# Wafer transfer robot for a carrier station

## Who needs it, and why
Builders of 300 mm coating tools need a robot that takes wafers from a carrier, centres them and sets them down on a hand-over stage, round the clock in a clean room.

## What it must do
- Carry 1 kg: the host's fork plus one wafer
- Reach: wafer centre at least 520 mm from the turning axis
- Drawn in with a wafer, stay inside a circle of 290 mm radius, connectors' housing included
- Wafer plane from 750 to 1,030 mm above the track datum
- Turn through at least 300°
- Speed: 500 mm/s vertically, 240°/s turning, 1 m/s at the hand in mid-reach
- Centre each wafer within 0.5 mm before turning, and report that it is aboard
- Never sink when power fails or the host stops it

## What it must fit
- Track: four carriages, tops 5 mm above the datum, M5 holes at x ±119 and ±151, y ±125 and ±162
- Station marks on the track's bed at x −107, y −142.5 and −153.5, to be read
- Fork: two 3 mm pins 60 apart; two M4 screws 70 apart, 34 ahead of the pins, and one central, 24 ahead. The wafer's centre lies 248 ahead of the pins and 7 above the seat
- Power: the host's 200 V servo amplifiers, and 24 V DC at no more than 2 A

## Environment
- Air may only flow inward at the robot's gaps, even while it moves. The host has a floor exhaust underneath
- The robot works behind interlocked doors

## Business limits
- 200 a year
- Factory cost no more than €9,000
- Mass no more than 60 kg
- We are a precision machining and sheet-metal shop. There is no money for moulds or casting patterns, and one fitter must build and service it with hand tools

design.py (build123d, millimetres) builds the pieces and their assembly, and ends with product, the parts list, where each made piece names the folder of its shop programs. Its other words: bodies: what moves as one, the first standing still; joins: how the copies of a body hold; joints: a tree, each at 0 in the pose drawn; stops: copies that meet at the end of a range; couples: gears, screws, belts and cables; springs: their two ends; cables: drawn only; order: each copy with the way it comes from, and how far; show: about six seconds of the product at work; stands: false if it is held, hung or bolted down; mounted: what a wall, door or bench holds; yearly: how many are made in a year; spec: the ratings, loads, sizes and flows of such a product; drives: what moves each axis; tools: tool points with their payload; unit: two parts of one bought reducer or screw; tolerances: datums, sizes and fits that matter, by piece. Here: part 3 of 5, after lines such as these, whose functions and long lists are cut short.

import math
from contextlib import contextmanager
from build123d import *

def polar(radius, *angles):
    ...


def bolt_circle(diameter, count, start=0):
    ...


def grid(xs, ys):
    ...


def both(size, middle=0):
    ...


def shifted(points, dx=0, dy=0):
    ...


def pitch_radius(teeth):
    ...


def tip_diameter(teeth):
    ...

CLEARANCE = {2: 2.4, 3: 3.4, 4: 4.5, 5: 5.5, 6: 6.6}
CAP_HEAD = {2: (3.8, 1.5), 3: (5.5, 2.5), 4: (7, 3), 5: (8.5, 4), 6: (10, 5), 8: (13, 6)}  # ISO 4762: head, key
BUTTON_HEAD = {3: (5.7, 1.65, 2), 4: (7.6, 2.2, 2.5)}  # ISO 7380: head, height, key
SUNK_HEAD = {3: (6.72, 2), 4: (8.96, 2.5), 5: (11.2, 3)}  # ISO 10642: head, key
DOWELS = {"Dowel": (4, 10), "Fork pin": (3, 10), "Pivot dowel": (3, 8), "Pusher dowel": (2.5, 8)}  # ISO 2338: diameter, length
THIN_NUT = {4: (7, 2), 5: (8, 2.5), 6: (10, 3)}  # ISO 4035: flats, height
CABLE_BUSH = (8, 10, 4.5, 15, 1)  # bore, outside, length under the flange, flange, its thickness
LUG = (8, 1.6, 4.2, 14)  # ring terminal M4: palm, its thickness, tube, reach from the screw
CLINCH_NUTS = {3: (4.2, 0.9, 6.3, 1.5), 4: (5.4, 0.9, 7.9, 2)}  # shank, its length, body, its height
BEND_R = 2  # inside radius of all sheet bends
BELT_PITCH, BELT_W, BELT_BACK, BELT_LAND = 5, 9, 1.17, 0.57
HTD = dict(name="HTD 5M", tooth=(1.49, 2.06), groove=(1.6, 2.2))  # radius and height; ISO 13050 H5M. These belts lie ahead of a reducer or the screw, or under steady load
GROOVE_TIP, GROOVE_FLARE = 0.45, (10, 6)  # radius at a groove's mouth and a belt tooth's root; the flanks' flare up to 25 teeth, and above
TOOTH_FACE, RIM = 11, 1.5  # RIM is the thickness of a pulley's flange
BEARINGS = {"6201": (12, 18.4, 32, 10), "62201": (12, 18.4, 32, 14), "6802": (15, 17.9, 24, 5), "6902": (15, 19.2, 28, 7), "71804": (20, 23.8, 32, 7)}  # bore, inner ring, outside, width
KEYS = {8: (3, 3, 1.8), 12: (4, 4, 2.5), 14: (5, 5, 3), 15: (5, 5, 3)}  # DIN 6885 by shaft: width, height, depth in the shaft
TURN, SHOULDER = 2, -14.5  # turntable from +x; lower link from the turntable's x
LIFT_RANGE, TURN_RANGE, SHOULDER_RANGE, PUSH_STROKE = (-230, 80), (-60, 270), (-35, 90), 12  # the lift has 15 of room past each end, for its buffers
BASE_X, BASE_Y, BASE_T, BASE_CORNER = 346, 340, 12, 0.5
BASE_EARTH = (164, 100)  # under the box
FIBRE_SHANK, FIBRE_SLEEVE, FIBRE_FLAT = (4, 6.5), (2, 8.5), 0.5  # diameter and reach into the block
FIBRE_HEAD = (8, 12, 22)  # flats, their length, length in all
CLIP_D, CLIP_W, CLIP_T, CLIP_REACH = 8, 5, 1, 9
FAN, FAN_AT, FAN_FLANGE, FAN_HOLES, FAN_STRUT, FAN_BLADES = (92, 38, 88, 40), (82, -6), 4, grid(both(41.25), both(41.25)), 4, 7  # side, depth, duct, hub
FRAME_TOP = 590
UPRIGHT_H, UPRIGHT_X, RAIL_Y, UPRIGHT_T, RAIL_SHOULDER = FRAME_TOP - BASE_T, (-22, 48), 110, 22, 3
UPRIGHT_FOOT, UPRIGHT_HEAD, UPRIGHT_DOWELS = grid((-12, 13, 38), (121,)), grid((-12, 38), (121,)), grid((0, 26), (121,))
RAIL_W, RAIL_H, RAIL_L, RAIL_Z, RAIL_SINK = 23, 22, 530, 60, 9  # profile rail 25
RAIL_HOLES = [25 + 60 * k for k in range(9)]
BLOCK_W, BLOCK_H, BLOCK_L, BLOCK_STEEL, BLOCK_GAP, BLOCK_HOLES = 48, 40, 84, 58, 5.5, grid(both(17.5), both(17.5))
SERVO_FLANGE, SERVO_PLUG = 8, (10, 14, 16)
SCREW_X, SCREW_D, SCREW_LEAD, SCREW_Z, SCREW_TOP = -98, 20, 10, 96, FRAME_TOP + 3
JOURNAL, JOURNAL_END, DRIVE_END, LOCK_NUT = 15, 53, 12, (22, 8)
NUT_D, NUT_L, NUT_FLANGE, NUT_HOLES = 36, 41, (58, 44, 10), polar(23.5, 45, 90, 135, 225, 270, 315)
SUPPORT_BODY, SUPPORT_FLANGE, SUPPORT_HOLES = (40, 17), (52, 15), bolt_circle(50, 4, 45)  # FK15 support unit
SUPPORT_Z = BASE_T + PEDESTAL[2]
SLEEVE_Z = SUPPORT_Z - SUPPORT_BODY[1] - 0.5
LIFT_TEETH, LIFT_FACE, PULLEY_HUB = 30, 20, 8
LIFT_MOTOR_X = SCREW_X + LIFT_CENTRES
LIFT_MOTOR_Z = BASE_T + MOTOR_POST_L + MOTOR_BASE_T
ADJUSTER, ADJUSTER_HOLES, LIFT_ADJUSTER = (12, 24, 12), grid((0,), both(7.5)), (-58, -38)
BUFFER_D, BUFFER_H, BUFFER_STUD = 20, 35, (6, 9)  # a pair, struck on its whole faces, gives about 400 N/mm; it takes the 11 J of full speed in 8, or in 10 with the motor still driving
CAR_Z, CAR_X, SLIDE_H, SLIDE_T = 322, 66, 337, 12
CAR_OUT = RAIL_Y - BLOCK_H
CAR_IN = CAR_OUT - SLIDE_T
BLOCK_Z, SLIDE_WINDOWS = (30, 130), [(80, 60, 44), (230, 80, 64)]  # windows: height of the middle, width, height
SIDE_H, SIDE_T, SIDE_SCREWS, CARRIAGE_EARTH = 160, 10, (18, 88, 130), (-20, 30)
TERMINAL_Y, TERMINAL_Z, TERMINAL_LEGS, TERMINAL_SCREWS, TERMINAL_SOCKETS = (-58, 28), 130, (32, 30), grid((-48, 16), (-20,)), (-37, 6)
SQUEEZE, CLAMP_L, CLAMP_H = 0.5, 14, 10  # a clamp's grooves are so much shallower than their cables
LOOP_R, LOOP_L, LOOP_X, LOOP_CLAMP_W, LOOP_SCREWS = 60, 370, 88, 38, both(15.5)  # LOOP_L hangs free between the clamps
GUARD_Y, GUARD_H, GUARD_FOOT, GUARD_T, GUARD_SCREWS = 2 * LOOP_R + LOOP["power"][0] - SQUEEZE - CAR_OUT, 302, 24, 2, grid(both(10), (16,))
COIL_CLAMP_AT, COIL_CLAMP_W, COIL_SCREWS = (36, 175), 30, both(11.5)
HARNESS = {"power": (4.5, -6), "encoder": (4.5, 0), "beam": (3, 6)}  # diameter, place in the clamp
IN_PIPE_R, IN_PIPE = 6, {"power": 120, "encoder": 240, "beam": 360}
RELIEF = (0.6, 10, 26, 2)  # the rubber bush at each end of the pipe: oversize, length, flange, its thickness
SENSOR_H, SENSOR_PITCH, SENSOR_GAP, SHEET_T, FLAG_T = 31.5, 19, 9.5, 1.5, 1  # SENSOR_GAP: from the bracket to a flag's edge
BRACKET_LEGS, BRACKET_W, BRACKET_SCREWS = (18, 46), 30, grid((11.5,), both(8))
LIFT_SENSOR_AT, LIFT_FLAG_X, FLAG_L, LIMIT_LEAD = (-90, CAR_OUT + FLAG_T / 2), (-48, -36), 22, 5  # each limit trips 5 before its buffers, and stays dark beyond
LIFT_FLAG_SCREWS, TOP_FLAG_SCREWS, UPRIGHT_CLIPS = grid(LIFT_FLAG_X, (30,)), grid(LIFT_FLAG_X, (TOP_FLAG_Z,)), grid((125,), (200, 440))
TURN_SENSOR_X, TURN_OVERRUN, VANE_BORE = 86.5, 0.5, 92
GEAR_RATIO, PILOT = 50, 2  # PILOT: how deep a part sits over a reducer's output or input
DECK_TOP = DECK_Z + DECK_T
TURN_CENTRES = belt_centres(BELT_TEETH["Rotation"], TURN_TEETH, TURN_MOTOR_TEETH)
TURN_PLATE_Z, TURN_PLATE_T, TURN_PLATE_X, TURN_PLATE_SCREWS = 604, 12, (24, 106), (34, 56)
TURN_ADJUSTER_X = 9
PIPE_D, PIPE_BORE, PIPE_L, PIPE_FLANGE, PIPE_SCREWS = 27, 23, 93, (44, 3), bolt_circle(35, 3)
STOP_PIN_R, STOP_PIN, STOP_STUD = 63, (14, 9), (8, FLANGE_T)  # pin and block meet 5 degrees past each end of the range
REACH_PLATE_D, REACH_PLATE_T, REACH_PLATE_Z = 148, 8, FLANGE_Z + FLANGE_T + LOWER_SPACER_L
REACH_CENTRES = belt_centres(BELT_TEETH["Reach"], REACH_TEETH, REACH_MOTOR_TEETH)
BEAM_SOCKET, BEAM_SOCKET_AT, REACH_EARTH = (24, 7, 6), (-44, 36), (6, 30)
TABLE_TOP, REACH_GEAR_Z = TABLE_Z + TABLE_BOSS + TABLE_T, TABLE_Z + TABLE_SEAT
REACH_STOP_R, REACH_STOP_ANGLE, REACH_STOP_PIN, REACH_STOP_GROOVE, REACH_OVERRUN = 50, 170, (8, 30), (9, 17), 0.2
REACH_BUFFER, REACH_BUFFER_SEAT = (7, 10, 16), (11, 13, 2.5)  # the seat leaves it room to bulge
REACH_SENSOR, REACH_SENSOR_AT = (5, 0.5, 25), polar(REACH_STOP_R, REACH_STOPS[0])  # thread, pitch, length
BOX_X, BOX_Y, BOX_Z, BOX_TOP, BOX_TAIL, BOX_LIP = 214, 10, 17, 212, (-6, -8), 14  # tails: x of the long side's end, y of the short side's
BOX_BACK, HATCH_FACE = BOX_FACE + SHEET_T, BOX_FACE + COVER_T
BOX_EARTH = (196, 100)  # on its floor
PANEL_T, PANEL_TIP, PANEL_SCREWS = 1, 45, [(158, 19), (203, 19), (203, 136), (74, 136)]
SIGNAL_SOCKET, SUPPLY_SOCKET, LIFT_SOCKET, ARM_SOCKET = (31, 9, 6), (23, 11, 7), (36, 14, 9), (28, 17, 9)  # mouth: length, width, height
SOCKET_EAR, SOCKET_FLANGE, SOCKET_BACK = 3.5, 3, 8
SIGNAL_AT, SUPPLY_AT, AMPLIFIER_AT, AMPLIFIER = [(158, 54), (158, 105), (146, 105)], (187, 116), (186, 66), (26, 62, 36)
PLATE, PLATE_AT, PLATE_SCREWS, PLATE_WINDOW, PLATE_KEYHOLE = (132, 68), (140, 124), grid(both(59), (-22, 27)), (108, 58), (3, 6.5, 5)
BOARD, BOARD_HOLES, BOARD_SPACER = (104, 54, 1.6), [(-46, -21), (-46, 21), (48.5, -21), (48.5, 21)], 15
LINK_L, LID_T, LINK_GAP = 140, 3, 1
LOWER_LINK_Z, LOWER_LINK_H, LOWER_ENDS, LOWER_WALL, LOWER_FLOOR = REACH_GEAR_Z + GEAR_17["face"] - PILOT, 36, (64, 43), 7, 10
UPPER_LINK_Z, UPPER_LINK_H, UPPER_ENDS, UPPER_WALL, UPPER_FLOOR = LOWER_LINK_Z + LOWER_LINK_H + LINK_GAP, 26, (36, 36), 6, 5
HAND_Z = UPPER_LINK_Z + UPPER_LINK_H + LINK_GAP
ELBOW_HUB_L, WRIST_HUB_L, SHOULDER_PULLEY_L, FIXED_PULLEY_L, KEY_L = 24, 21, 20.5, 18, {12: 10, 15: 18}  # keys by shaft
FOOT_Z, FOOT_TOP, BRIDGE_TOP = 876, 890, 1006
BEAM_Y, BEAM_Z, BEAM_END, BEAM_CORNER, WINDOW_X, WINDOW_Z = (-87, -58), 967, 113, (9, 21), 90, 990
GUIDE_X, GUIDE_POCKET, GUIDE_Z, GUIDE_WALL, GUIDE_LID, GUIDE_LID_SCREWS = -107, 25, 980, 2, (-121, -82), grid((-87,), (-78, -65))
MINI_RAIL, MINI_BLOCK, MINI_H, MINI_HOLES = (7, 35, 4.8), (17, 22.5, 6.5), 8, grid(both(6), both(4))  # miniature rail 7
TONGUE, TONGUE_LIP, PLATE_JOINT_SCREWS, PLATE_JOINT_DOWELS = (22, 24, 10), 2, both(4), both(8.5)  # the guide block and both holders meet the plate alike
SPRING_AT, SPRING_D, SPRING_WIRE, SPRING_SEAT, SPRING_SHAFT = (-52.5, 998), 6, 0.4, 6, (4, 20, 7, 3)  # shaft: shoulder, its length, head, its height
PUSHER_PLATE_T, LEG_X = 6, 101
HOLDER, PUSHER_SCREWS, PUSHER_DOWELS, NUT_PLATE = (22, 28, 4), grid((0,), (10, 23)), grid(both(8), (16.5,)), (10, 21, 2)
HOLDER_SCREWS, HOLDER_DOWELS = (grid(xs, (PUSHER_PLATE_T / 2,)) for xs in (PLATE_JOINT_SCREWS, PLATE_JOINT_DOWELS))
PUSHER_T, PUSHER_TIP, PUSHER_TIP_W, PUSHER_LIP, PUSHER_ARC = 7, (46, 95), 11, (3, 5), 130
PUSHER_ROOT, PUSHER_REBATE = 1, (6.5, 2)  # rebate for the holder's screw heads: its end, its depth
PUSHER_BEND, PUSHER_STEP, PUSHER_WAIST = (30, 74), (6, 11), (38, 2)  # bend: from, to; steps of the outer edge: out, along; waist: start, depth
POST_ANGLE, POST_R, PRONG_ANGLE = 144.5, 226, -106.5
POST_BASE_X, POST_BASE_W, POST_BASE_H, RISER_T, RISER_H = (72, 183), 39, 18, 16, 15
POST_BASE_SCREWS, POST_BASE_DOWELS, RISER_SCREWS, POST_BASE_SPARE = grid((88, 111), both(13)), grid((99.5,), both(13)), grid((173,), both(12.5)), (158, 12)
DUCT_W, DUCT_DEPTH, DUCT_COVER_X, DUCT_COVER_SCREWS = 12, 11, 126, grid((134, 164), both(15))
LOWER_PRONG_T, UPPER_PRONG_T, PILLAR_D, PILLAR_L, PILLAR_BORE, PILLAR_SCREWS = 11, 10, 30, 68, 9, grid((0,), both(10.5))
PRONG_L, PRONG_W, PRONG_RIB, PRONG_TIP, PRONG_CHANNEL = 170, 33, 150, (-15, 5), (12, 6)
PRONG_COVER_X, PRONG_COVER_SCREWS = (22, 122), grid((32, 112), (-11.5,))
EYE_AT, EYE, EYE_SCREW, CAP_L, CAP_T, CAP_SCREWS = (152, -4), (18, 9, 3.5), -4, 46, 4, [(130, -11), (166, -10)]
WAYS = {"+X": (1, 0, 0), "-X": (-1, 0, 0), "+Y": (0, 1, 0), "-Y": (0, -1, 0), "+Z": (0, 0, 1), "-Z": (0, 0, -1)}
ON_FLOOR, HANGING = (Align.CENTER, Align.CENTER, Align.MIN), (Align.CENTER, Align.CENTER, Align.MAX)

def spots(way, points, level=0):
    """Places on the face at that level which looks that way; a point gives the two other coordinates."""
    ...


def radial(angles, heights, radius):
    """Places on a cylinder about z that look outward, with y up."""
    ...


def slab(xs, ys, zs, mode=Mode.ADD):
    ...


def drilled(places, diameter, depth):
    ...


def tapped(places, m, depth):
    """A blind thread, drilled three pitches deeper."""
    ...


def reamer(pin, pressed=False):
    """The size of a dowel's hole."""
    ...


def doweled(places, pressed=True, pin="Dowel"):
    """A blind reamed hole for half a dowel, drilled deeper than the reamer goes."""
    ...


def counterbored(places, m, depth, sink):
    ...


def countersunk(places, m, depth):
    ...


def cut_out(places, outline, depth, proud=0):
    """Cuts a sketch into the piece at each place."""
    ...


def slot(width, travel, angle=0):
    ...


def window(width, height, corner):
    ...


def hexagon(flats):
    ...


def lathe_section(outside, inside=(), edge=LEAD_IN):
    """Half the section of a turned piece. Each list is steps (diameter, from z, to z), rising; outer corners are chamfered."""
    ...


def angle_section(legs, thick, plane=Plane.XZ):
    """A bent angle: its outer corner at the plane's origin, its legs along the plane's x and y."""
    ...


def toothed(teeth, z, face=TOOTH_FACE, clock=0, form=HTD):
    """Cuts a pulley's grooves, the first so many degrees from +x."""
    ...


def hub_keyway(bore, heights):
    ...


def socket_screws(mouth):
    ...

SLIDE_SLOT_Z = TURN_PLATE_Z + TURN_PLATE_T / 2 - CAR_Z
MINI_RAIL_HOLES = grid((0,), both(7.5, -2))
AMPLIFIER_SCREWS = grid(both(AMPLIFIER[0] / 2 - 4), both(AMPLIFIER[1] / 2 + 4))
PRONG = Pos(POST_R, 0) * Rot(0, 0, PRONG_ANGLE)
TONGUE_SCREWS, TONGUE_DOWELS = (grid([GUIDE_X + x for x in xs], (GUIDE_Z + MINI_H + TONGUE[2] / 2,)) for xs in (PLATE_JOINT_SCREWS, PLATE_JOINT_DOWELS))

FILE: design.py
def make_pusher_plate():  # y = 0 is the face toward the beam
    top, t, left = BRIDGE_TOP - BEAM_Z, PUSHER_PLATE_T, GUIDE_X - TONGUE[0] / 2 - 1
    with BuildPart() as plate:
        with BuildSketch(Plane.XZ) as front:
            Polygon((left, top), (left, HOLDER[2]), (-WINDOW_X, HOLDER[2]), (-WINDOW_X, WINDOW_Z - BEAM_Z), (WINDOW_X, WINDOW_Z - BEAM_Z), (WINDOW_X, HOLDER[2]),
                    (BEAM_END, HOLDER[2]), (BEAM_END, top), align=None)
            fillet(front.vertices().group_by(Axis.Y)[1], 3.5)
        extrude(amount=t, dir=(0, 1, 0))
        drilled(spots("+Y", shifted(TONGUE_SCREWS, 0, -BEAM_Z), t), CLEARANCE[3], t)
        drilled(spots("+Y", shifted(TONGUE_DOWELS, 0, -BEAM_Z), t), reamer("Pusher dowel"), t)
        counterbored(spots("+Y", shifted([SPRING_AT], 0, -BEAM_Z), t), 4, t, t - (SPRING_SHAFT[1] - SPRING_SEAT - PUSH_STROKE))
        cut_out(spots("-Y", [(GUIDE_X, GUIDE_Z - BEAM_Z + MINI_RAIL[2] / 2 + 0.8)]), window(MINI_RAIL[0] + 5, MINI_RAIL[0], 3.2), t)  # passes over the rail's end
        for leg in both(LEG_X):
            tapped(spots("-Z", shifted(HOLDER_SCREWS, leg), HOLDER[2]), 3, 7)
            doweled(spots("-Z", shifted(HOLDER_DOWELS, leg), HOLDER[2]), pressed=False, pin="Pusher dowel")
        drilled(spots("-Z", shifted(HOLDER_SCREWS[:1], -LEG_X), HOLDER[2]), 3, GUIDE_Z - BEAM_Z - HOLDER[2])  # this thread runs through into the rail's window
    return plate.part


def make_pusher_holder():
    width, length, thick = HOLDER
    with BuildPart() as holder:
        slab(both(width / 2), (0, length), (0, thick))
        chamfer(holder.edges().filter_by(Axis.Z).group_by(Axis.Y)[-1], 6)  # clears the wafer
        drilled(spots("-Z", HOLDER_SCREWS + PUSHER_SCREWS), CLEARANCE[3], thick)
        drilled(spots("-Z", HOLDER_DOWELS + PUSHER_DOWELS), reamer("Pusher dowel", pressed=True), thick)
    return holder.part


def make_nut_plate():  # takes a pusher's screws and spreads their load over the plastic; y as on the holder
    width, length, thick = NUT_PLATE
    with BuildPart() as plate:
        with BuildSketch():
            with Locations((0, sum(y for _, y in PUSHER_SCREWS) / 2)):
                RectangleRounded(width, length, 2)
        extrude(amount=-thick)
        drilled(spots("+Z", PUSHER_SCREWS), 3, thick)
    return plate.part


def make_right_pusher():  # z = 0 lies against its holder; it follows the wafer's rim, which the lip at its tip meets at 19 degrees
    half, (x, y), tip = HOLDER[0] / 2, PUSHER_TIP, PUSHER_TIP_W / 2
    start, (bend, end) = PUSHER_ROOT, PUSHER_BEND
    steps = [(half + PUSHER_STEP[0] * out, start + PUSHER_STEP[1] * k) for k in (1, 2, 3) for out in (k - 1, k)]
    with BuildPart() as pusher:
        with BuildSketch() as plan:
            with BuildLine():
                Polyline((-half, bend), (-half, start), (half, start), *steps)
                RadiusArc(steps[-1], (x + tip, end), -PUSHER_ARC)
                Polyline((x + tip, end), (x + tip, y), (x - tip, y), (x - tip, end))
                RadiusArc((x - tip, end), (-half, bend), PUSHER_ARC)
            make_face()
            fillet(plan.vertices().filter_by(lambda v: round(v.Y) in PUSHER_BEND), 8)
            fillet([plan.vertices().sort_by_distance((*corner, 0))[0] for corner in steps[::2]], 3.5)
        extrude(amount=PUSHER_LIP[1])
        extrude(plan.sketch, amount=-PUSHER_T)
        slab(both(2 * x), (0, y - PUSHER_LIP[0]), (0, PUSHER_LIP[1]), Mode.SUBTRACT)
        slab(both(2 * x), (PUSHER_WAIST[0], end), (-PUSHER_T, PUSHER_WAIST[1] - PUSHER_T), Mode.SUBTRACT)
        slab(both(2 * x), (0, PUSHER_REBATE[0]), (-PUSHER_REBATE[1], 0), Mode.SUBTRACT)
        drilled(spots("+Z", PUSHER_SCREWS), CLEARANCE[3], PUSHER_T)
        drilled(spots("+Z", PUSHER_DOWELS), reamer("Pusher dowel"), PUSHER_T)
    return pusher.part


def make_left_pusher():
    with BuildPart() as pusher:
        add(make_right_pusher())
        mirror(about=Plane.YZ, mode=Mode.REPLACE)
    return pusher.part


def make_pusher_spring():
    with BuildPart() as spring:
        Cylinder(SPRING_D / 2, SPRING_SEAT + PUSH_STROKE, align=ON_FLOOR)
        Hole(SPRING_D / 2 - SPRING_WIRE)
    return spring.part


# ---- Sensor post -----------------------------------------------------------------------------------------------
def duct(start, end, z, depth):
    cut_out(spots("-Z", [((start + end) / 2, 0)], z), window(end - start, DUCT_W, 4), depth)

def make_post_base():
    start, end = POST_BASE_X
    with BuildPart() as base:
        slab(POST_BASE_X, both(POST_BASE_W / 2), (0, POST_BASE_H))
        chamfer(base.edges().filter_by(Axis.Z).group_by(Axis.X)[0], 10)
        duct(start + 10, end + 10, 0, DUCT_DEPTH)
        duct(end - DUCT_DEPTH, end + 10, 0, POST_BASE_H)
        counterbored(spots("+Z", POST_BASE_SCREWS, POST_BASE_H), 4, POST_BASE_H, 6)
        counterbored(spots("-Z", RISER_SCREWS), 4, POST_BASE_H, 6)
        doweled(spots("-Z", POST_BASE_DOWELS), pressed=False)
        tapped(spots("-Z", DUCT_COVER_SCREWS), 3, 7)
        tapped(spots("+Z", [POST_BASE_SPARE], POST_BASE_H), 4, 10)
    return base.part


def prong_outline():
    half, (inner, outer) = PRONG_W / 2, PRONG_TIP
    with BuildSketch() as outline:
        Polygon((-half + 8, half), (-half, half - 8), (-half, 8 - half), (8 - half, -half), (PRONG_L - 2, -half), (PRONG_L, inner), (PRONG_L, outer - 2),
                (PRONG_L - 2, outer), (PRONG_RIB, outer), (PRONG_RIB, half), align=None)
        fillet(outline.vertices().sort_by_distance((PRONG_RIB, outer, 0))[0], 3.5)
    return outline.sketch


def prong_features(place, z, thick):
    """Cuts a prong's underside: the lead's channel, the sensor's pocket and the threads of its covers."""
    width, depth = PRONG_CHANNEL
    under = lambda points, level=z: [place * spot for spot in spots("-Z", points, level)]
    cut_out(under([((PRONG_RIB - 14) / 2, 0)]), window(PRONG_RIB - 2, width, 4), depth)
    cut_out(under([(EYE_AT[0] - 4, EYE_AT[1])]), window(EYE[0] + 10, EYE[1] + 2, 3.5), depth)
    drilled(under([(EYE_AT[0] + EYE_SCREW, EYE_AT[1])]), 2, thick)
    drilled(under(PRONG_COVER_SCREWS + CAP_SCREWS), 3, thick)


def make_lower_arm():  # z = 0 on the post base
    end, top = POST_BASE_X[1], RISER_H + LOWER_PRONG_T
    with BuildPart() as arm:
        with BuildSketch(Plane.XY.offset(RISER_H)) as plan:
            add(PRONG * prong_outline())
            half = POST_BASE_W / 2
            Polygon((end - RISER_T, -half), (POST_R - 12, -half), (POST_R, 0), (POST_R + 4, PRONG_W / 2 - 1), (POST_R - 8, half), (end - RISER_T, half), align=None)
            fillet(plan.vertices().sort_by_distance((POST_R - 23, -half, 0))[0], 7)
        extrude(amount=LOWER_PRONG_T)
        slab((end - RISER_T, end), both(POST_BASE_W / 2), (0, RISER_H))
        duct(end - DUCT_DEPTH, POST_R + 6, 0, RISER_H + PRONG_CHANNEL[1])
        prong_features(PRONG, RISER_H, LOWER_PRONG_T)
        drilled([PRONG * spot for spot in spots("+Z", [(0, 0)], top)], CABLE_BUSH[1] + 0.1, LOWER_PRONG_T)  # the post traps a cable bush here
        drilled([PRONG * spot for spot in spots("+Z", [(0, 0)], top)], CABLE_BUSH[3] + 0.5, CABLE_BUSH[4] + 0.1)
        drilled([PRONG * spot for spot in spots("+Z", [(EYE_AT[0] - EYE_SCREW, EYE_AT[1])], top)], CLEARANCE[3], LOWER_PRONG_T)  # the beam's window
        drilled([PRONG * spot for spot in spots("+Z", PILLAR_SCREWS, top)], CLEARANCE[3], LOWER_PRONG_T)
        tapped(spots("-Z", RISER_SCREWS), 4, 10)
    return arm.part


def make_upper_arm():
    with BuildPart() as arm:
        extrude(prong_outline(), amount=UPPER_PRONG_T)
        prong_features(Location(), 0, UPPER_PRONG_T)
        drilled(spots("-Z", PILLAR_SCREWS), CLEARANCE[3], UPPER_PRONG_T)
        drilled(spots("+X", [(EYE_AT[1], UPPER_PRONG_T / 2)], PRONG_L), CLEARANCE[2], 4)  # marks the beam's line for teaching
    return arm.part


def make_post():
    with BuildPart() as post:
        revolve(lathe_section([(PILLAR_D, 0, PILLAR_L)], [(PILLAR_BORE, 0, PILLAR_L)]), Axis.Z)
        tapped(spots("-Z", PILLAR_SCREWS) + spots("+Z", PILLAR_SCREWS, PILLAR_L), 3, 8)
    return post.part


def make_duct_cover():  # closes the leads' way under the post base and up the riser
    end = POST_BASE_X[1] + BEND_R + FLAG_T
    with BuildPart() as cover:
        plane = Plane((end, 0, -FLAG_T), (-1, 0, 0), (0, 1, 0))
        extrude(angle_section((end - DUCT_COVER_X, POST_BASE_H + RISER_H), FLAG_T, plane), amount=POST_BASE_W / 2, both=True)
        drilled(spots("+Z", DUCT_COVER_SCREWS), CLEARANCE[3], FLAG_T)
    return cover.part


def make_prong_cover():
    with BuildPart() as cover:
        slab(PRONG_COVER_X, (-PRONG_W / 2, 1), (-FLAG_T, 0))
        drilled(spots("+Z", PRONG_COVER_SCREWS), CLEARANCE[3], FLAG_T)
    return cover.part


def make_sensor_cap():
    with BuildPart() as cap:
        slab((PRONG_L - CAP_L, PRONG_L), (-PRONG_W / 2, PRONG_TIP[1]), (-CAP_T, 0))
        chamfer(cap.edges().filter_by(Axis.Z).group_by(Axis.X)[-1], 2)
        countersunk(spots("-Z", CAP_SCREWS, -CAP_T), 3, CAP_T)
        drilled(spots("+Z", [(EYE_AT[0] - EYE_SCREW, EYE_AT[1])]), CLEARANCE[3], CAP_T)  # the beam's window
    return cap.part


# ---- Bought parts ----------------------------------------------------------------------------------------------
def shank(m, length):
    return [(0, -length), (0.38 * m, -length), (m / 2, 0.12 * m - length)]


def headed(profile, top, key, depth):
    with BuildPart() as screw:
        with BuildSketch(Plane.XZ):
            Polygon(*profile, (0, top), align=None)
        revolve(axis=Axis.Z)
        cut_out([Pos(0, 0, top)], hexagon(key), depth)
    return screw.part


def make_cap_screw(m, length):
    head, key = CAP_HEAD[m]
    return headed(shank(m, length) + [(m / 2, 0), (head / 2, 0), (head / 2, 0.9 * m), (0.45 * head, m)], m, key, 0.55 * m)


def make_button_screw(m, length):
    head, height, key = BUTTON_HEAD[m]
    return headed(shank(m, length) + [(m / 2, 0), (head / 2, 0), (head / 2, 0.15 * height), (0.42 * head, 0.6 * height), (0.25 * head, height)], height, key, 0.6 * height)


def make_sunk_screw(m, length):
    head, key = SUNK_HEAD[m]
    return headed(shank(m, length) + [(m / 2, (m - head) / 2), (head / 2, 0)], 0, key, 0.4 * m)


def make_set_screw(m, length):
    return headed(shank(m, length) + [(m / 2, 0)], 0, m / 2, 0.4 * length)


def make_spring_shaft():  # shoulder screw; its head is the slide's forward stop
    shoulder, length, head, height = SPRING_SHAFT
    return headed(shank(3, 7) + [(1.5, 0), (shoulder / 2, 0), (shoulder / 2, length), (head / 2, length), (head / 2, length + height)], length + height, 2, 1.5)


def turned_part(outside, inside=(), edge=0.3):
    with BuildPart() as part:
        revolve(lathe_section(outside, inside, edge), Axis.Z)
    return part.part


def make_dowel(diameter, length):
    return turned_part([(diameter, 0, length)], edge=diameter / 10)


def make_clinch_nut(m):
    shank_d, shank_l, body, height = CLINCH_NUTS[m]
    return turned_part([(shank_d, -shank_l, 0), (body, 0, height)], [(m, -shank_l, height)], 0.05)


def make_washer(bore, outside, thick):
    with BuildPart() as washer:
        Cylinder(outside / 2, thick, align=ON_FLOOR)
        Hole(bore / 2)
    return washer.part


def make_thin_nut(m):  # locks a jack screw
    with BuildPart() as nut:
        extrude(hexagon(THIN_NUT[m][0]), amount=THIN_NUT[m][1])
        Hole(m / 2)
    return nut.part


def make_cable_bush():
    bore, outside, length, flange, thick = CABLE_BUSH
    return turned_part([(outside, -length, 0), (flange, 0, thick)], [(bore, -length, thick)])


def make_harness_bush():
    oversize, length, flange, thick = RELIEF
    with BuildPart() as bush:
        add(turned_part([(PIPE_BORE + oversize, -length, 0), (flange, 0, thick)], edge=0.8))
        for name, (d, _) in HARNESS.items():
            drilled(spots("+Z", polar(IN_PIPE_R, IN_PIPE[name]), thick), d, length + thick)
    return bush.part


def make_earth_lug():  # the wire leaves along +x
    palm, thick, tube, reach = LUG
    with BuildPart() as lug:
        Cylinder(palm / 2, thick, align=ON_FLOOR)
        slab((0, reach - 6), both(tube / 2 + 0.5), (0, thick))
        with Locations(*spots("+X", [(0, tube / 2 + 0.05)], reach)):
            Cylinder(tube / 2, 7, align=HANGING)
        drilled(spots("-Z", [(0, 0)]), 4.3, thick)
    return lug.part


def make_key(shaft):
    width, height, _ = KEYS[shaft]
    with BuildPart() as key:
        extrude(slot(width, KEY_L[shaft] - width, 90), amount=height)
    return key.part


def make_inner_ring(size):
    bore, ring, _, width = BEARINGS[size]
    return turned_part([(ring, 0, width)], [(bore, 0, width)])


def make_outer_ring(size):
    _, ring, outside, width = BEARINGS[size]
    return turned_part([(outside, 0, width)], [(ring + 0.4, 0, width)])


def make_standoff(m, flats, length, stud):
    with BuildPart() as standoff:
        extrude(hexagon(flats), amount=length)
        if stud:
            Cylinder(m / 2, stud, align=HANGING)
        drilled([Pos(0, 0, length)], m, length - 2 if stud else length)
    return standoff.part


def rail_section(width, height, waist, play=0):
    w, n = width / 2 + play, waist / 2 + play
    with BuildSketch(Plane.XZ) as section:
        Polygon((0, -play), (w, -play), (w, 0.45 * height), (n, 0.58 * height), (n, 0.68 * height), (w, 0.8 * height), (w, height + play), (0, height + play), align=None)
        mirror(about=Plane.YZ)
    return section.sketch


def make_lift_rail():  # along y from its lower end
    with BuildPart() as rail:
        extrude(rail_section(RAIL_W, RAIL_H, 16.6), amount=RAIL_L, dir=(0, 1, 0))
        counterbored(spots("+Z", grid((0,), RAIL_HOLES), RAIL_H), 6, RAIL_H, RAIL_SINK)
    return rail.part


def make_lift_block():
    with BuildPart() as block:
        slab(both(BLOCK_W / 2), both(BLOCK_STEEL / 2), (BLOCK_GAP, BLOCK_H))
        slab(both(BLOCK_W / 2 - 0.7), both(BLOCK_L / 2), (BLOCK_GAP, BLOCK_H - 2))
        extrude(rail_section(RAIL_W, RAIL_H, 16.6, 0.1), amount=BLOCK_L, both=True, mode=Mode.SUBTRACT)
        drilled(spots("+Z", BLOCK_HOLES, BLOCK_H), 6, 8)
    return block.part


def make_pusher_rail():
    width, length, height = MINI_RAIL
    with BuildPart() as rail:
        extrude(rail_section(width, height, 5.8), amount=length / 2, both=True)
        counterbored(spots("+Z", MINI_RAIL_HOLES, height), 2, height, 2.3)
    return rail.part


def make_pusher_slide():
    width, length, height = MINI_BLOCK
    with BuildPart() as block:
        slab(both(width / 2), both(length / 2), (MINI_H - height, MINI_H))
        extrude(rail_section(MINI_RAIL[0], MINI_RAIL[2], 5.8, 0.05), amount=length, both=True, mode=Mode.SUBTRACT)
        drilled(spots("+Z", MINI_HOLES, MINI_H), 2, 2.8)
    return block.part


LIFT_PULLEY_L = PULLEY_HUB + LIFT_FACE + 2 * RIM


def make_ball_screw():  # z as in the robot; the drive end carries its key, the top journal is k5
    end, (width, height, depth) = JOURNAL_END - LIFT_PULLEY_L + 1, KEYS[DRIVE_END]
    with BuildPart() as screw:
        revolve(lathe_section([(DRIVE_END, end, JOURNAL_END), (JOURNAL, JOURNAL_END, SCREW_Z), (SCREW_D, SCREW_Z, SCREW_TOP), (JOURNAL + 0.01, SCREW_TOP, SCREW_TOP + 8)], edge=0.6), Axis.Z)
        slab((0, DRIVE_END / 2 + height - depth), both(width / 2), (end + 2, JOURNAL_END - 1))
    return screw.part


def make_ball_nut():  # z = 0 is the flange's seat
    across, flats, thick = NUT_FLANGE
    with BuildPart() as nut:
        revolve(lathe_section([(across, -thick, 0), (NUT_D, 0, NUT_L)], [(SCREW_D + 0.2, -thick, NUT_L)]), Axis.Z)
        Box(flats, across, 3 * NUT_L, mode=Mode.INTERSECT)
        drilled(spots("+Z", NUT_HOLES), CLEARANCE[6], thick)
    return nut.part


def make_support_unit():
    (body, depth), (side, thick) = SUPPORT_BODY, SUPPORT_FLANGE
    with BuildPart() as unit:
        extrude(window(side, side, 8), amount=thick)
        Cylinder(body / 2, depth, align=HANGING)
        Hole(LOCK_NUT[0] / 2 + 0.1)
        drilled([Pos(0, 0, thick - 4)], LOCK_NUT[0] + 6.2, depth + thick - 8)
        counterbored(spots("+Z", SUPPORT_HOLES, thick), 5, thick, 5)
    return unit.part


def make_support_rings():  # the unit's inner rings and collars
    low, high = 4.05 - SUPPORT_BODY[1], SUPPORT_FLANGE[1] - 4.05
    start, end = SLEEVE_Z - SUPPORT_Z, SCREW_Z - SUPPORT_Z
    return turned_part([(LOCK_NUT[0], start, low), (LOCK_NUT[0] + 6, low, high), (LOCK_NUT[0], high, end)], [(JOURNAL, start, end)])


def make_lock_nut():
    with BuildPart() as nut:
        extrude(window(LOCK_NUT[0], LOCK_NUT[0], 4), amount=LOCK_NUT[1])
        Hole(JOURNAL / 2)
    return nut.part


def make_buffer():
    m, length = BUFFER_STUD
    return turned_part([(m, -length, 0), (BUFFER_D, 0, BUFFER_H)], edge=0.6)


def make_stop_pin():  # a steel pin in a urethane sleeve
    across, length = STOP_PIN
    return headed(shank(*STOP_STUD) + [(STOP_STUD[0] / 2, 0), (across / 2, 0), (across / 2, length - 1), (across / 2 - 1, length)], length, 4, 3)


def make_reach_buffer():
    with BuildPart() as buffer:
        Box(*REACH_BUFFER, align=ON_FLOOR)
    return buffer.part


def make_reach_sensor():  # z = 0 is its sensing face
    return turned_part([(REACH_SENSOR[0], -REACH_SENSOR[2], 0)])


def make_fan_frame():  # it blows toward -z; the leads leave along the strut at +y
    side, depth, duct, hub = FAN
    with BuildPart() as frame:
        with BuildSketch(Plane.XY, Plane.XY.offset(depth - FAN_FLANGE)):
            RectangleRounded(side, side, 4)
        extrude(amount=FAN_FLANGE)
        Cylinder(side / 2 - 0.2, depth, align=ON_FLOOR)
        with Locations(*FAN_HOLES):
            Cylinder(4, depth, align=ON_FLOOR)
        Hole(duct / 2)
        Cylinder(hub / 2, FAN_STRUT, align=ON_FLOOR)
        Box(side, FAN_STRUT, FAN_STRUT, align=ON_FLOOR)
        Box(FAN_STRUT, side, FAN_STRUT, align=ON_FLOOR)
        drilled(spots("-Z", FAN_HOLES), 4.3, depth)
    return frame.part


def make_fan_rotor():  # flat blades
    _, depth, duct, hub = FAN
    low, high = FAN_STRUT + 0.4, depth - 0.5
    with BuildPart() as rotor:
        with Locations((0, 0, (low + high) / 2)):
            with PolarLocations(duct / 4 + 5, FAN_BLADES):
                Box(duct / 2 - 10, high - low, 1.5, rotation=(50, 0, 0))
            Cylinder(duct / 2 - 1, high - low, mode=Mode.INTERSECT)
            Cylinder(hub / 2, high - low)
    return rotor.part


def servo_plugs(size, length, **_):
    """Middles of the power plug and the encoder plug, on the case's +x side."""
    return [(size / 2 + SERVO_PLUG[0] / 2, side * (SERVO_PLUG[1] / 2 + 0.5), z) for side, z in ((1, -0.35 * length), (-1, -0.6 * length))]


def make_servo_case(size, length, pilot, circle, hole, shaft, **_):  # z = 0 is the flange's face
    with BuildPart() as case:
        extrude(window(size, size, 4), amount=-SERVO_FLANGE)
        with BuildSketch():
            RegularPolygon(size / 2, 8, major_radius=False, rotation=22.5)
        extrude(amount=18 - length)
        Cylinder(size / 2 - 2, length, align=HANGING)  # encoder cap
        Cylinder(pilot / 2, 2.5, align=ON_FLOOR)
        with Locations(*[(x - 2, y, z) for x, y, z in servo_plugs(size, length)]):
            Box(SERVO_PLUG[0] + 4, *SERVO_PLUG[1:])
        drilled(spots("+Z", bolt_circle(circle, 4, 45)), hole, SERVO_FLANGE)
        drilled(spots("+Z", bolt_circle(circle, 4, 45), -SERVO_FLANGE), hole + 3.5, length)  # room for the screws' heads
        drilled([Pos(0, 0, 2.5)], shaft + 0.2, 0.6 * length)
        drilled([Pos(0, 0, -SERVO_FLANGE)], size / 2 + 0.2, 0.6 * length - SERVO_FLANGE)
    return case.part


def make_servo_rotor(size, length, shaft, reach, **_):
    width, height, depth = KEYS[shaft]
    with BuildPart() as rotor:
        revolve(lathe_section([(size / 2, 0.1 - 0.6 * length, -SERVO_FLANGE - 0.1), (shaft, -SERVO_FLANGE - 0.1, reach)]), Axis.Z)
        slab((0, shaft / 2 + height - depth), both(width / 2), (5, reach - 2))
    return rotor.part


def hub_diameter(teeth):
    return min(33, round(tip_diameter(teeth)) - 7)


def make_pulley(teeth, face, bore, m):  # flanged, keyed, with a set screw over the key; z = 0 is the hub's end
    tips, length = tip_diameter(teeth), PULLEY_HUB + face + 2 * RIM
    steps = [(hub_diameter(teeth), 0, PULLEY_HUB), (tips + 4, PULLEY_HUB, PULLEY_HUB + RIM), (tips, PULLEY_HUB + RIM, length - RIM), (tips + 4, length - RIM, length)]
    with BuildPart() as pulley:
        revolve(lathe_section(steps, [(bore, 0, length)], 0.3), Axis.Z)
        toothed(teeth, PULLEY_HUB + RIM, face)
        hub_keyway(bore, (0, length))
        drilled(spots("+X", [(0, PULLEY_HUB / 2)], steps[0][0] / 2), m, steps[0][0] / 2)
    return pulley.part


def make_belt(*wheels, form=HTD, width=BELT_W):
    """An endless belt, z = 0 in its middle. Wheels go anticlockwise: (x, y, teeth, angle of a groove); no teeth is an idler on its back."""
    radii = [pitch_radius(teeth) if teeth else -BEARINGS["6201"][2] / 2 - BELT_BACK for _, _, teeth, _ in wheels]
    count, centres = len(wheels), [Vector(x, y) for x, y, _, _ in wheels]
    spans = [centres[(k + 1) % count] - centres[k] for k in range(count)]
    leaves = [math.atan2(s.Y, s.X) - math.acos((radii[k] - radii[(k + 1) % count]) / s.length) for k, s in enumerate(spans)]
    wraps = [math.copysign((math.copysign(1, r) * (leaves[k] - leaves[k - 1])) % math.tau, r) for k, r in enumerate(radii)]
    runs = [math.sqrt(s.length**2 - (radii[k] - radii[(k + 1) % count]) ** 2) for k, s in enumerate(spans)]
    starts = [sum(w * r + run for w, r, run in list(zip(wraps, radii, runs))[:k]) for k in range(count + 1)]

    def point(s, out):
        s %= starts[-1]
        k = max(i for i in range(count) if starts[i] <= s)
        on_wheel = min(s - starts[k], wraps[k] * radii[k])
        angle = leaves[k - 1] + on_wheel / radii[k]
        normal = Vector(math.cos(angle), math.sin(angle))
        return centres[k] + normal * (radii[k] + out) + Vector(-normal.Y, normal.X) * (s - starts[k] - on_wheel)

    meshed = []
    for k, (_, _, teeth, groove) in enumerate(wheels):
        if teeth:
            first = (math.radians(groove) - leaves[k - 1]) * radii[k] % BELT_PITCH - BELT_PITCH
            meshed += [starts[k] + first + j * BELT_PITCH for j in range(int((wraps[k] * radii[k] - first) / BELT_PITCH) + 2)]
    places = []
    for a, b in zip(meshed, meshed[1:] + [meshed[0] + starts[-1]]):
        places += [a + (b - a) * j / round((b - a) / BELT_PITCH) for j in range(round((b - a) / BELT_PITCH))]
    (radius, height), land = form["tooth"], 0.02 - BELT_LAND

    def tooth(s):
        """Its root, flank, tip, other flank and other root."""
        out = point(s, 1) - point(s, 0)
        along, centre = Vector(-out.Y, out.X), point(s, radius - BELT_LAND - height)
        roots = [point(s + way * (radius + GROOVE_TIP) / (point(s + 0.5, land) - point(s - 0.5, land)).length, land) for way in (-1, 1)]
        return roots[0], centre - along * radius, centre - out * radius, centre + along * radius, roots[1]

    teeth = [tooth(s) for s in places]
    with BuildPart() as belt:
        with BuildSketch():
            with BuildLine():
                for k in range(count):
                    ThreePointArc(*(point(starts[k] + part * wraps[k] * radii[k], BELT_BACK) for part in (0, 0.5, 1)))
                    Line(point(starts[k + 1] - runs[k], BELT_BACK), point(starts[k + 1], BELT_BACK))
            make_face()
            with BuildLine():
                for (root, *crown, other_root), after in zip(teeth, teeth[1:] + teeth[:1]):
                    tip = ThreePointArc(*crown)
                    TangentArc(crown[0], root, tangent=-(tip % 0))
                    TangentArc(crown[-1], other_root, tangent=tip % 1)
                    Line(other_root, after[0])
            make_face(mode=Mode.SUBTRACT)
        extrude(amount=width / 2, both=True)
    return belt.part


def make_reducer_housing(flange, thick, circle, body, depth, face, shaft, output, m, **_):  # z = 0 is the flange's seat
    with BuildPart() as housing:
        revolve(lathe_section([(body, -depth, 0), (flange, 0, thick), (body, thick, face - PILOT - 1)], [(shaft + 0.2, -depth, 2), (output + 0.2, 2, face - PILOT - 1)]), Axis.Z)
        drilled(spots("-Z", bolt_circle(circle, 12)), CLEARANCE[m], thick)
    return housing.part


def make_reducer_output(face, shaft, output, out_circle, m, **_):
    with BuildPart() as disc:
        revolve(lathe_section([(output, 2.1, face)], [(shaft + 0.2, 2.1, face)]), Axis.Z)
        drilled(spots("+Z", bolt_circle(out_circle, 12), face), m, 1.5 * m)
    return disc.part


def make_reducer_input(depth, face, end, bore, shaft, input, in_circle, **_):
    with BuildPart() as tube:
        revolve(lathe_section([(input, end, -depth - 0.4), (shaft, -depth - 0.4, face + 1)], [(bore, end, face + 1)], 0.3), Axis.Z)
        drilled(spots("-Z", bolt_circle(in_circle, 6), end), 3, 5)
    return tube.part


def make_home_sensor():
    with BuildPart() as sensor:
        extrude(window(SENSOR_PITCH + 7, 7, 3), amount=2.5)
        Box(13, 7, 14, align=ON_FLOOR)
        slab(both(2.5), both(3.5), (5, 14), Mode.SUBTRACT)
        drilled(spots("-Z", grid(both(SENSOR_PITCH / 2), (0,))), 3.2, 2.5)
    return sensor.part


def make_beam_sensor():
    with BuildPart() as sensor:
        extrude(window(*EYE[:2], 2.5), amount=EYE[2])
        drilled(spots("-Z", [(EYE_SCREW, 0)]), 2.2, EYE[2])
        drilled(spots("+Z", [(-EYE_SCREW, 0)], EYE[2]), 3, 0.5)  # lens
    return sensor.part


def make_socket(mouth):  # keyed panel socket; z = 0 lies against the back of the panel
    length, width, height = mouth
    with BuildPart() as socket:
        extrude(window(length + 2 * SOCKET_EAR + 5, width, 1), amount=-SOCKET_FLANGE)
        slab(both(length / 2), both(width / 2), (-SOCKET_BACK, 0))
        extrude(window(length, width, 1), amount=height)
        cut_out([Pos(0, 0, height)], window(length - 3, width - 3, 0.5), height - 1)
        slab(both(1), (width / 2 - 2.5, width / 2 - 1), (0, height))  # its key
        drilled(spots("+Z", socket_screws(mouth)), 2, SOCKET_FLANGE)
    return socket.part


def make_fibre_amplifier():
    width, length, depth = AMPLIFIER
    with BuildPart() as unit:
        Box(width, length, depth, align=HANGING)
        Box(width, length + 16, 5, align=HANGING)
        with GridLocations(1, (length - 1) / 4, 1, 4):
            Box(width - 2, (length - 1) / 4 - 1, 3, align=ON_FLOOR)
            with Locations((0, 0, 3)):
                Box(12, 7, 1.6, mode=Mode.SUBTRACT)  # display
                Cylinder(2.5, 3)  # setting knob
        drilled(spots("+Z", AMPLIFIER_SCREWS), 3, 5)
    return unit.part


def make_fibre_head():  # the light leaves sideways at the sleeve's tip, on the side away from the flat
    (flats, grip, length), (across, reach) = FIBRE_HEAD, FIBRE_SHANK
    with BuildPart() as head:
        revolve(lathe_section([(FIBRE_SLEEVE[0], -FIBRE_SLEEVE[1], -reach), (across, -reach, 0), (flats - 1, 0, grip + 5), (4.5, grip + 5, length)], edge=0.3), Axis.Z)
        extrude(hexagon(flats), amount=grip)
        slab(both(across), (across / 2 - FIBRE_FLAT, across), (-reach, -2), Mode.SUBTRACT)
    return head.part


def make_line_clip():  # P-clip: the lines run along y, the screw stands at +x
    with BuildPart() as clip:
        with BuildSketch(Plane.XZ):
            with Locations((0, CLIP_D / 2 + CLIP_T)):
                Circle(CLIP_D / 2 + CLIP_T)
            Rectangle(CLIP_REACH + 4, 2 * CLIP_T, align=Align.MIN)
            with Locations((0, CLIP_D / 2 + CLIP_T)):
                Circle(CLIP_D / 2, mode=Mode.SUBTRACT)
        extrude(amount=CLIP_W / 2 + 0.5, both=True)
        drilled(spots("-Z", [(CLIP_REACH, 0)]), CLEARANCE[3], 2 * CLIP_T)
    return clip.part


def make_cable_saddle():  # for the host's cables; origin at its screw
    with BuildPart() as saddle:
        slab((-6, 26), both(6), (0, 3))
        with BuildSketch(Plane.XZ):
            Polygon((9, 0), (26, 0), (26, 10), (22, 14), (12, 14), (9, 10), align=None)
            with Locations((17.5, 7)):
                Circle(3.5, mode=Mode.SUBTRACT)
        extrude(amount=6, both=True)
        drilled(spots("-Z", [(0, 0)]), CLEARANCE[4], 3)
    return saddle.part


# ---- Putting it together ---------------------------------------------------------------------------------------
TOP = Rot(0, 0, TURN)
LOWER = TOP * Pos(0, 0, LOWER_LINK_Z) * Rot(0, 0, SHOULDER)
UPPER = LOWER * Pos(LINK_L, 0, UPPER_LINK_Z - LOWER_LINK_Z) * Rot(0, 0, 180 - 2 * SHOULDER)
HAND = UPPER * Pos(LINK_L, 0, HAND_Z - UPPER_LINK_Z) * Rot(0, 0, SHOULDER - 180)
POST = TOP * Rot(0, 0, POST_ANGLE) * Pos(0, 0, TABLE_TOP)
HERE, FLIP, UP, DOWN = Location(), Rot(180, 0, 0), (0, 0, 1), (0, 0, -1)
SCREW_KINDS = {"Cap": "ISO4762", "Button": "ISO7380", "Sunk": "ISO10642", "Set": "ISO4026"}
PLACES, BODIES, JOINS, FASTENERS, STEPS = {}, {"frame": []}, [], {}, [[]]


def point(frame, *at):
    return [round(v, 3) for v in (frame * Pos(*at)).position]


def heading(frame, way="+Z"):
    return [round(v, 5) + 0 for v in (frame * Pos(WAYS[way])).position - frame.position]


def within(frame, places):
    return [frame * spot for spot in places]


def stand(points, z):
    return [Pos(x, y, z) for x, y in points]


def place(name, body, *where):
    known = PLACES.setdefault(name, [])
    names = [f"{name}-{len(known) + k}" for k in range(1, len(where) + 1)]
    known += where
    BODIES.setdefault(body, []).extend(names)
    return names


def put(names, way=None, travel=0, **words):
    STEPS[-1].append({"put": names, **({"from": list(way), "travel": travel} if way else {}), **words})
    return names


def fit(name, body, where, way=None, travel=0, **words):
    return put(place(name, body, *(where if isinstance(where, list) else [where])), way, travel, **words)


def fit_along(name, body, places, travel):
    """Fits each copy along its own axis; those that point the same way go in together."""
    ways = {}
    for spot in places:
        ways.setdefault(tuple(heading(spot)), []).append(spot)
    return [copy for way, group in ways.items() for copy in fit(name, body, group, way, travel)]


def screws(kind, m, length, body, places, frame=HERE, deep=2):
    name = f"{kind} screw M{m}x{length}"
    FASTENERS[name] = {"bought": f"{SCREW_KINDS[kind]} M{m}x{length}", "finish": "stainless steel"}
    return fit_along(name, body, within(frame, places), length + deep)


def dowels(body, host, places, frame=HERE, pin="Dowel"):
    """Presses each in by half its length."""
    length = DOWELS[pin][1]
    JOINS.extend([copy, host, "press"] for copy in fit_along(pin, body, [spot * Pos(0, 0, -length / 2) for spot in within(frame, places)], length))


@contextmanager
def aside(group, way, travel, **words):
    STEPS.append([])
    yield
    steps = STEPS.pop()
    STEPS[-1].append({"group": group, "steps": steps})
    put([f"@{group}"], way, travel, **words)


def clinch(body, host, places, m=3):
    JOINS.extend([nut, host, "press"] for nut in fit_along(f"Clinch nut M{m}", body, places, 5))


def earth(body, where):
    fit("Earth lug", body, where, heading(where), 10)
    screws("Cap", 4, 8, body, [Pos(0, 0, LUG[1])], where)


def bush(name, body, host, where):
    JOINS.append(fit(name, body, where, heading(where), 15) + [host, "press"])


def bearing(size, where, inner_body, outer_body, way, travel):
    return put(place(f"Bearing {size} inner ring", inner_body, where) + place(f"Bearing {size} outer ring", outer_body, where), way, travel)


def keyed_pulley(name, body, where, shaft, m, length):
    fit(name, body, where, heading(where), LIFT_PULLEY_L + 2)
    screws("Set", m, length, body, spots("+X", [(0, PULLEY_HUB / 2)], shaft / 2 + KEYS[shaft][1] - KEYS[shaft][2] + length), where)


def servo(name, body, where, pulley, hub_end, shaft, m, length):
    put(place(f"{name} motor", body, where) + place(f"{name} rotor", f"{name.lower()} rotor", where))
    keyed_pulley(pulley, f"{name.lower()} rotor", where * Pos(0, 0, hub_end), shaft, m, length)


def reducer(name, gear, length, where, output_at, body, output_body, pulley_z, recess, screw):
    shaft = f"{name.lower()} input"
    put(place(f"{name} reducer", body, where) + place(f"{name} reducer output", output_body, output_at) + place(f"{name} reducer input", shaft, where), UP, 60)
    screws("Cap", gear["m"], length, body, spots("+Z", bolt_circle(gear["circle"], 12), gear["thick"]), where)
    fit(f"{name} pulley", shaft, where * Pos(0, 0, pulley_z), DOWN, 30)
    screws("Cap", 3, screw, shaft, spots("-Z", bolt_circle(gear["in_circle"], 6), pulley_z + recess), where)


def adjuster(body, where, reach):
    """Its jack screw's tip stands so far along the block's x."""
    fit("Adjuster block", body, where, heading(where), 20)
    screws("Cap", 4, 20, body, spots("+Z", ADJUSTER_HOLES, ADJUSTER[2]), where)
    fit_along("Thin nut M4", body, within(where, spots("-X", [(0, ADJUSTER[2] / 2)], -ADJUSTER[0] / 2)), 5)
    screws("Cap", 4, 25, body, spots("-X", [(0, ADJUSTER[2] / 2)], reach - 25), where)


def home_sensor(group, body, where, turn):
    with aside(group, heading(where, "+X"), 60):
        seat, holes = where * spots("-X", [(0, SENSOR_H)])[0] * Rot(0, 0, turn), grid(both(SENSOR_PITCH / 2), (0,))
        clinch(body, *fit("Sensor bracket", body, where), within(seat, spots("-Z", holes, -SHEET_T)))
        fit("Home sensor", body, seat, heading(seat), 20)
        screws("Cap", 3, 6, body, spots("+Z", holes, 2.5), seat)
    screws("Cap", 4, 10, body, spots("+Z", BRACKET_SCREWS, SHEET_T), where)


def socket(mouth, body, where, thick, length=4):
    """where lies on the panel's outer face."""
    fit(SOCKET_NAMES[mouth], body, where * Pos(0, 0, -thick), heading(where, "-Z"), 20)
    screws("Cap", 2, length, body, spots("+Z", socket_screws(mouth)), where)


def line_clip(where):
    fit("Line clip", "frame", where, heading(where), 15)
    screws("Button", 3, 6, "frame", spots("+Z", [(CLIP_REACH, 0)], 2 * CLIP_T), where)


def loop_clamp(body, sheet, where):
    """where lies on the sheet's face."""
    holes = grid(LOOP_SCREWS, (0,))
    clinch(body, sheet, within(where, spots("-Z", holes, -GUARD_T)))
    fit("Cable clamp", body, where, heading(where), 15)
    screws("Cap", 3, 14, body, spots("+Z", holes, CLAMP_H), where)


SOCKET_NAMES = {SIGNAL_SOCKET: "Signal socket", SUPPLY_SOCKET: "Supply socket", LIFT_SOCKET: "Lift socket", ARM_SOCKET: "Arm socket", BEAM_SOCKET: "Beam socket"}
LIFT_MOTOR = Pos(LIFT_MOTOR_X, 0, LIFT_MOTOR_Z) * FLIP
TURN_MOTOR = Pos(TURN_CENTRES, 0, TURN_PLATE_Z) * Rot(0, 0, -90)
REACH_MOTOR = TOP * Pos(-REACH_CENTRES, 0, REACH_PLATE_Z)
BACK_PLATE = Pos(PLATE_AT[0], 0) * radial([90], [PLATE_AT[1]], BOX_BACK + PANEL_T)[0]
JUNCTION = BACK_PLATE * Pos(0, 0, -PANEL_T - BOARD_SPACER) * Rot(0, 180, 0)
LOW_SENSOR, TOP_SENSOR = Pos(*LIFT_SENSOR_AT, BASE_T) * Rot(0, 0, 180), Pos(*LIFT_SENSOR_AT, FRAME_TOP) * Rot(0, 180, 0)
TURN_SENSOR, TERMINAL, REACH_PLATE = Pos(TURN_SENSOR_X, 0, DECK_TOP), Pos(CAR_X, 0, CAR_Z + TERMINAL_Z), TOP * Pos(0, 0, REACH_PLATE_Z)
GUARD, FAN_SEAT = Pos(LOOP_X, GUARD_Y, BASE_T), Pos(*FAN_AT, BASE_T)
BASE_LUG, CARRIAGE_LUG = Pos(*BASE_EARTH, BASE_T) * Rot(0, 0, 180), Pos(0, 0, CAR_Z) * spots("+X", [CARRIAGE_EARTH], CAR_X)[0] * Rot(0, 0, 90)

BOX_LUG, REACH_LUG_SEAT = Pos(*BOX_EARTH, BOX_Z + SHEET_T) * Rot(0, 0, 90), REACH_PLATE * spots("-Z", [REACH_EARTH])[0] * Rot(0, 0, 180)
LOWER_PRONG = POST * PRONG * Pos(0, 0, POST_BASE_H + RISER_H)
UPPER_PRONG = LOWER_PRONG * Pos(0, 0, LOWER_PRONG_T + PILLAR_L)
GROOVE_FLOOR = TOP * Pos(0, 0, TABLE_TOP - REACH_STOP_GROOVE[1])


def build_frame():
    fit("Base plate", "frame", HERE)
    dowels("frame", "Base plate-1", stand(UPRIGHT_DOWELS, BASE_T))
    for side, turn, y in (("back", HERE, CAR_IN), ("front", Rot(0, 0, 180), -CAR_OUT)):
        with aside(f"{side} guide", UP, 30):
            fit("Rail upright", "frame", turn * Pos(0, 0, BASE_T))
            fit_along("Lift rail", "frame", within(turn, spots("-Y", [(0, RAIL_Z)], RAIL_Y)), 30)
            screws("Cap", 6, 25, "frame", spots("-Y", [(0, RAIL_Z + z) for z in RAIL_HOLES], RAIL_Y - RAIL_H + RAIL_SINK), turn)
            for z in BLOCK_Z:
                fit("Lift block", "carriage", within(turn, spots("-Y", [(0, CAR_Z + z)], RAIL_Y)), UP, FRAME_TOP - CAR_Z - z + BLOCK_L)
            fit("Slide plate", "carriage", Pos(0, y, CAR_Z), heading(turn, "-Y"), 30)
            screws("Cap", 6, 18, "carriage", spots("-Y", [p for z in BLOCK_Z for p in shifted(BLOCK_HOLES, 0, CAR_Z + z)], CAR_IN), turn)
            if side == "back":
                for flag, holes in (("Lift flag", LIFT_FLAG_SCREWS), ("Top flag", TOP_FLAG_SCREWS)):
                    fit(flag, "carriage", spots("-Y", [(0, CAR_Z)], CAR_OUT + FLAG_T), WAYS["+Y"], 10)
                    screws("Cap", 3, 8, "carriage", spots("+Y", shifted(holes, 0, CAR_Z), CAR_OUT + FLAG_T))
                for clip in spots("-X", UPRIGHT_CLIPS, UPRIGHT_X[0]):
                    line_clip(clip * Pos(-CLIP_REACH, 0))
            else:
                adjuster("carriage", spots("+Y", [(TURN_ADJUSTER_X, CAR_Z + SLIDE_SLOT_Z)], -CAR_IN)[0], TURN_PLATE_X[0] - TURN_ADJUSTER_X)
                clamp = spots("+Y", shifted([COIL_CLAMP_AT], 0, CAR_Z), -CAR_IN)[0] * Rot(0, 0, -90)
                fit("Coil clamp", "carriage", clamp, WAYS["+Y"], 15)
                screws("Cap", 3, 16, "carriage", spots("+Z", grid(COIL_SCREWS, (0,)), CLAMP_H), clamp)
        screws("Cap", 6, 16, "frame", spots("-Z", UPRIGHT_FOOT, 6.5), turn)
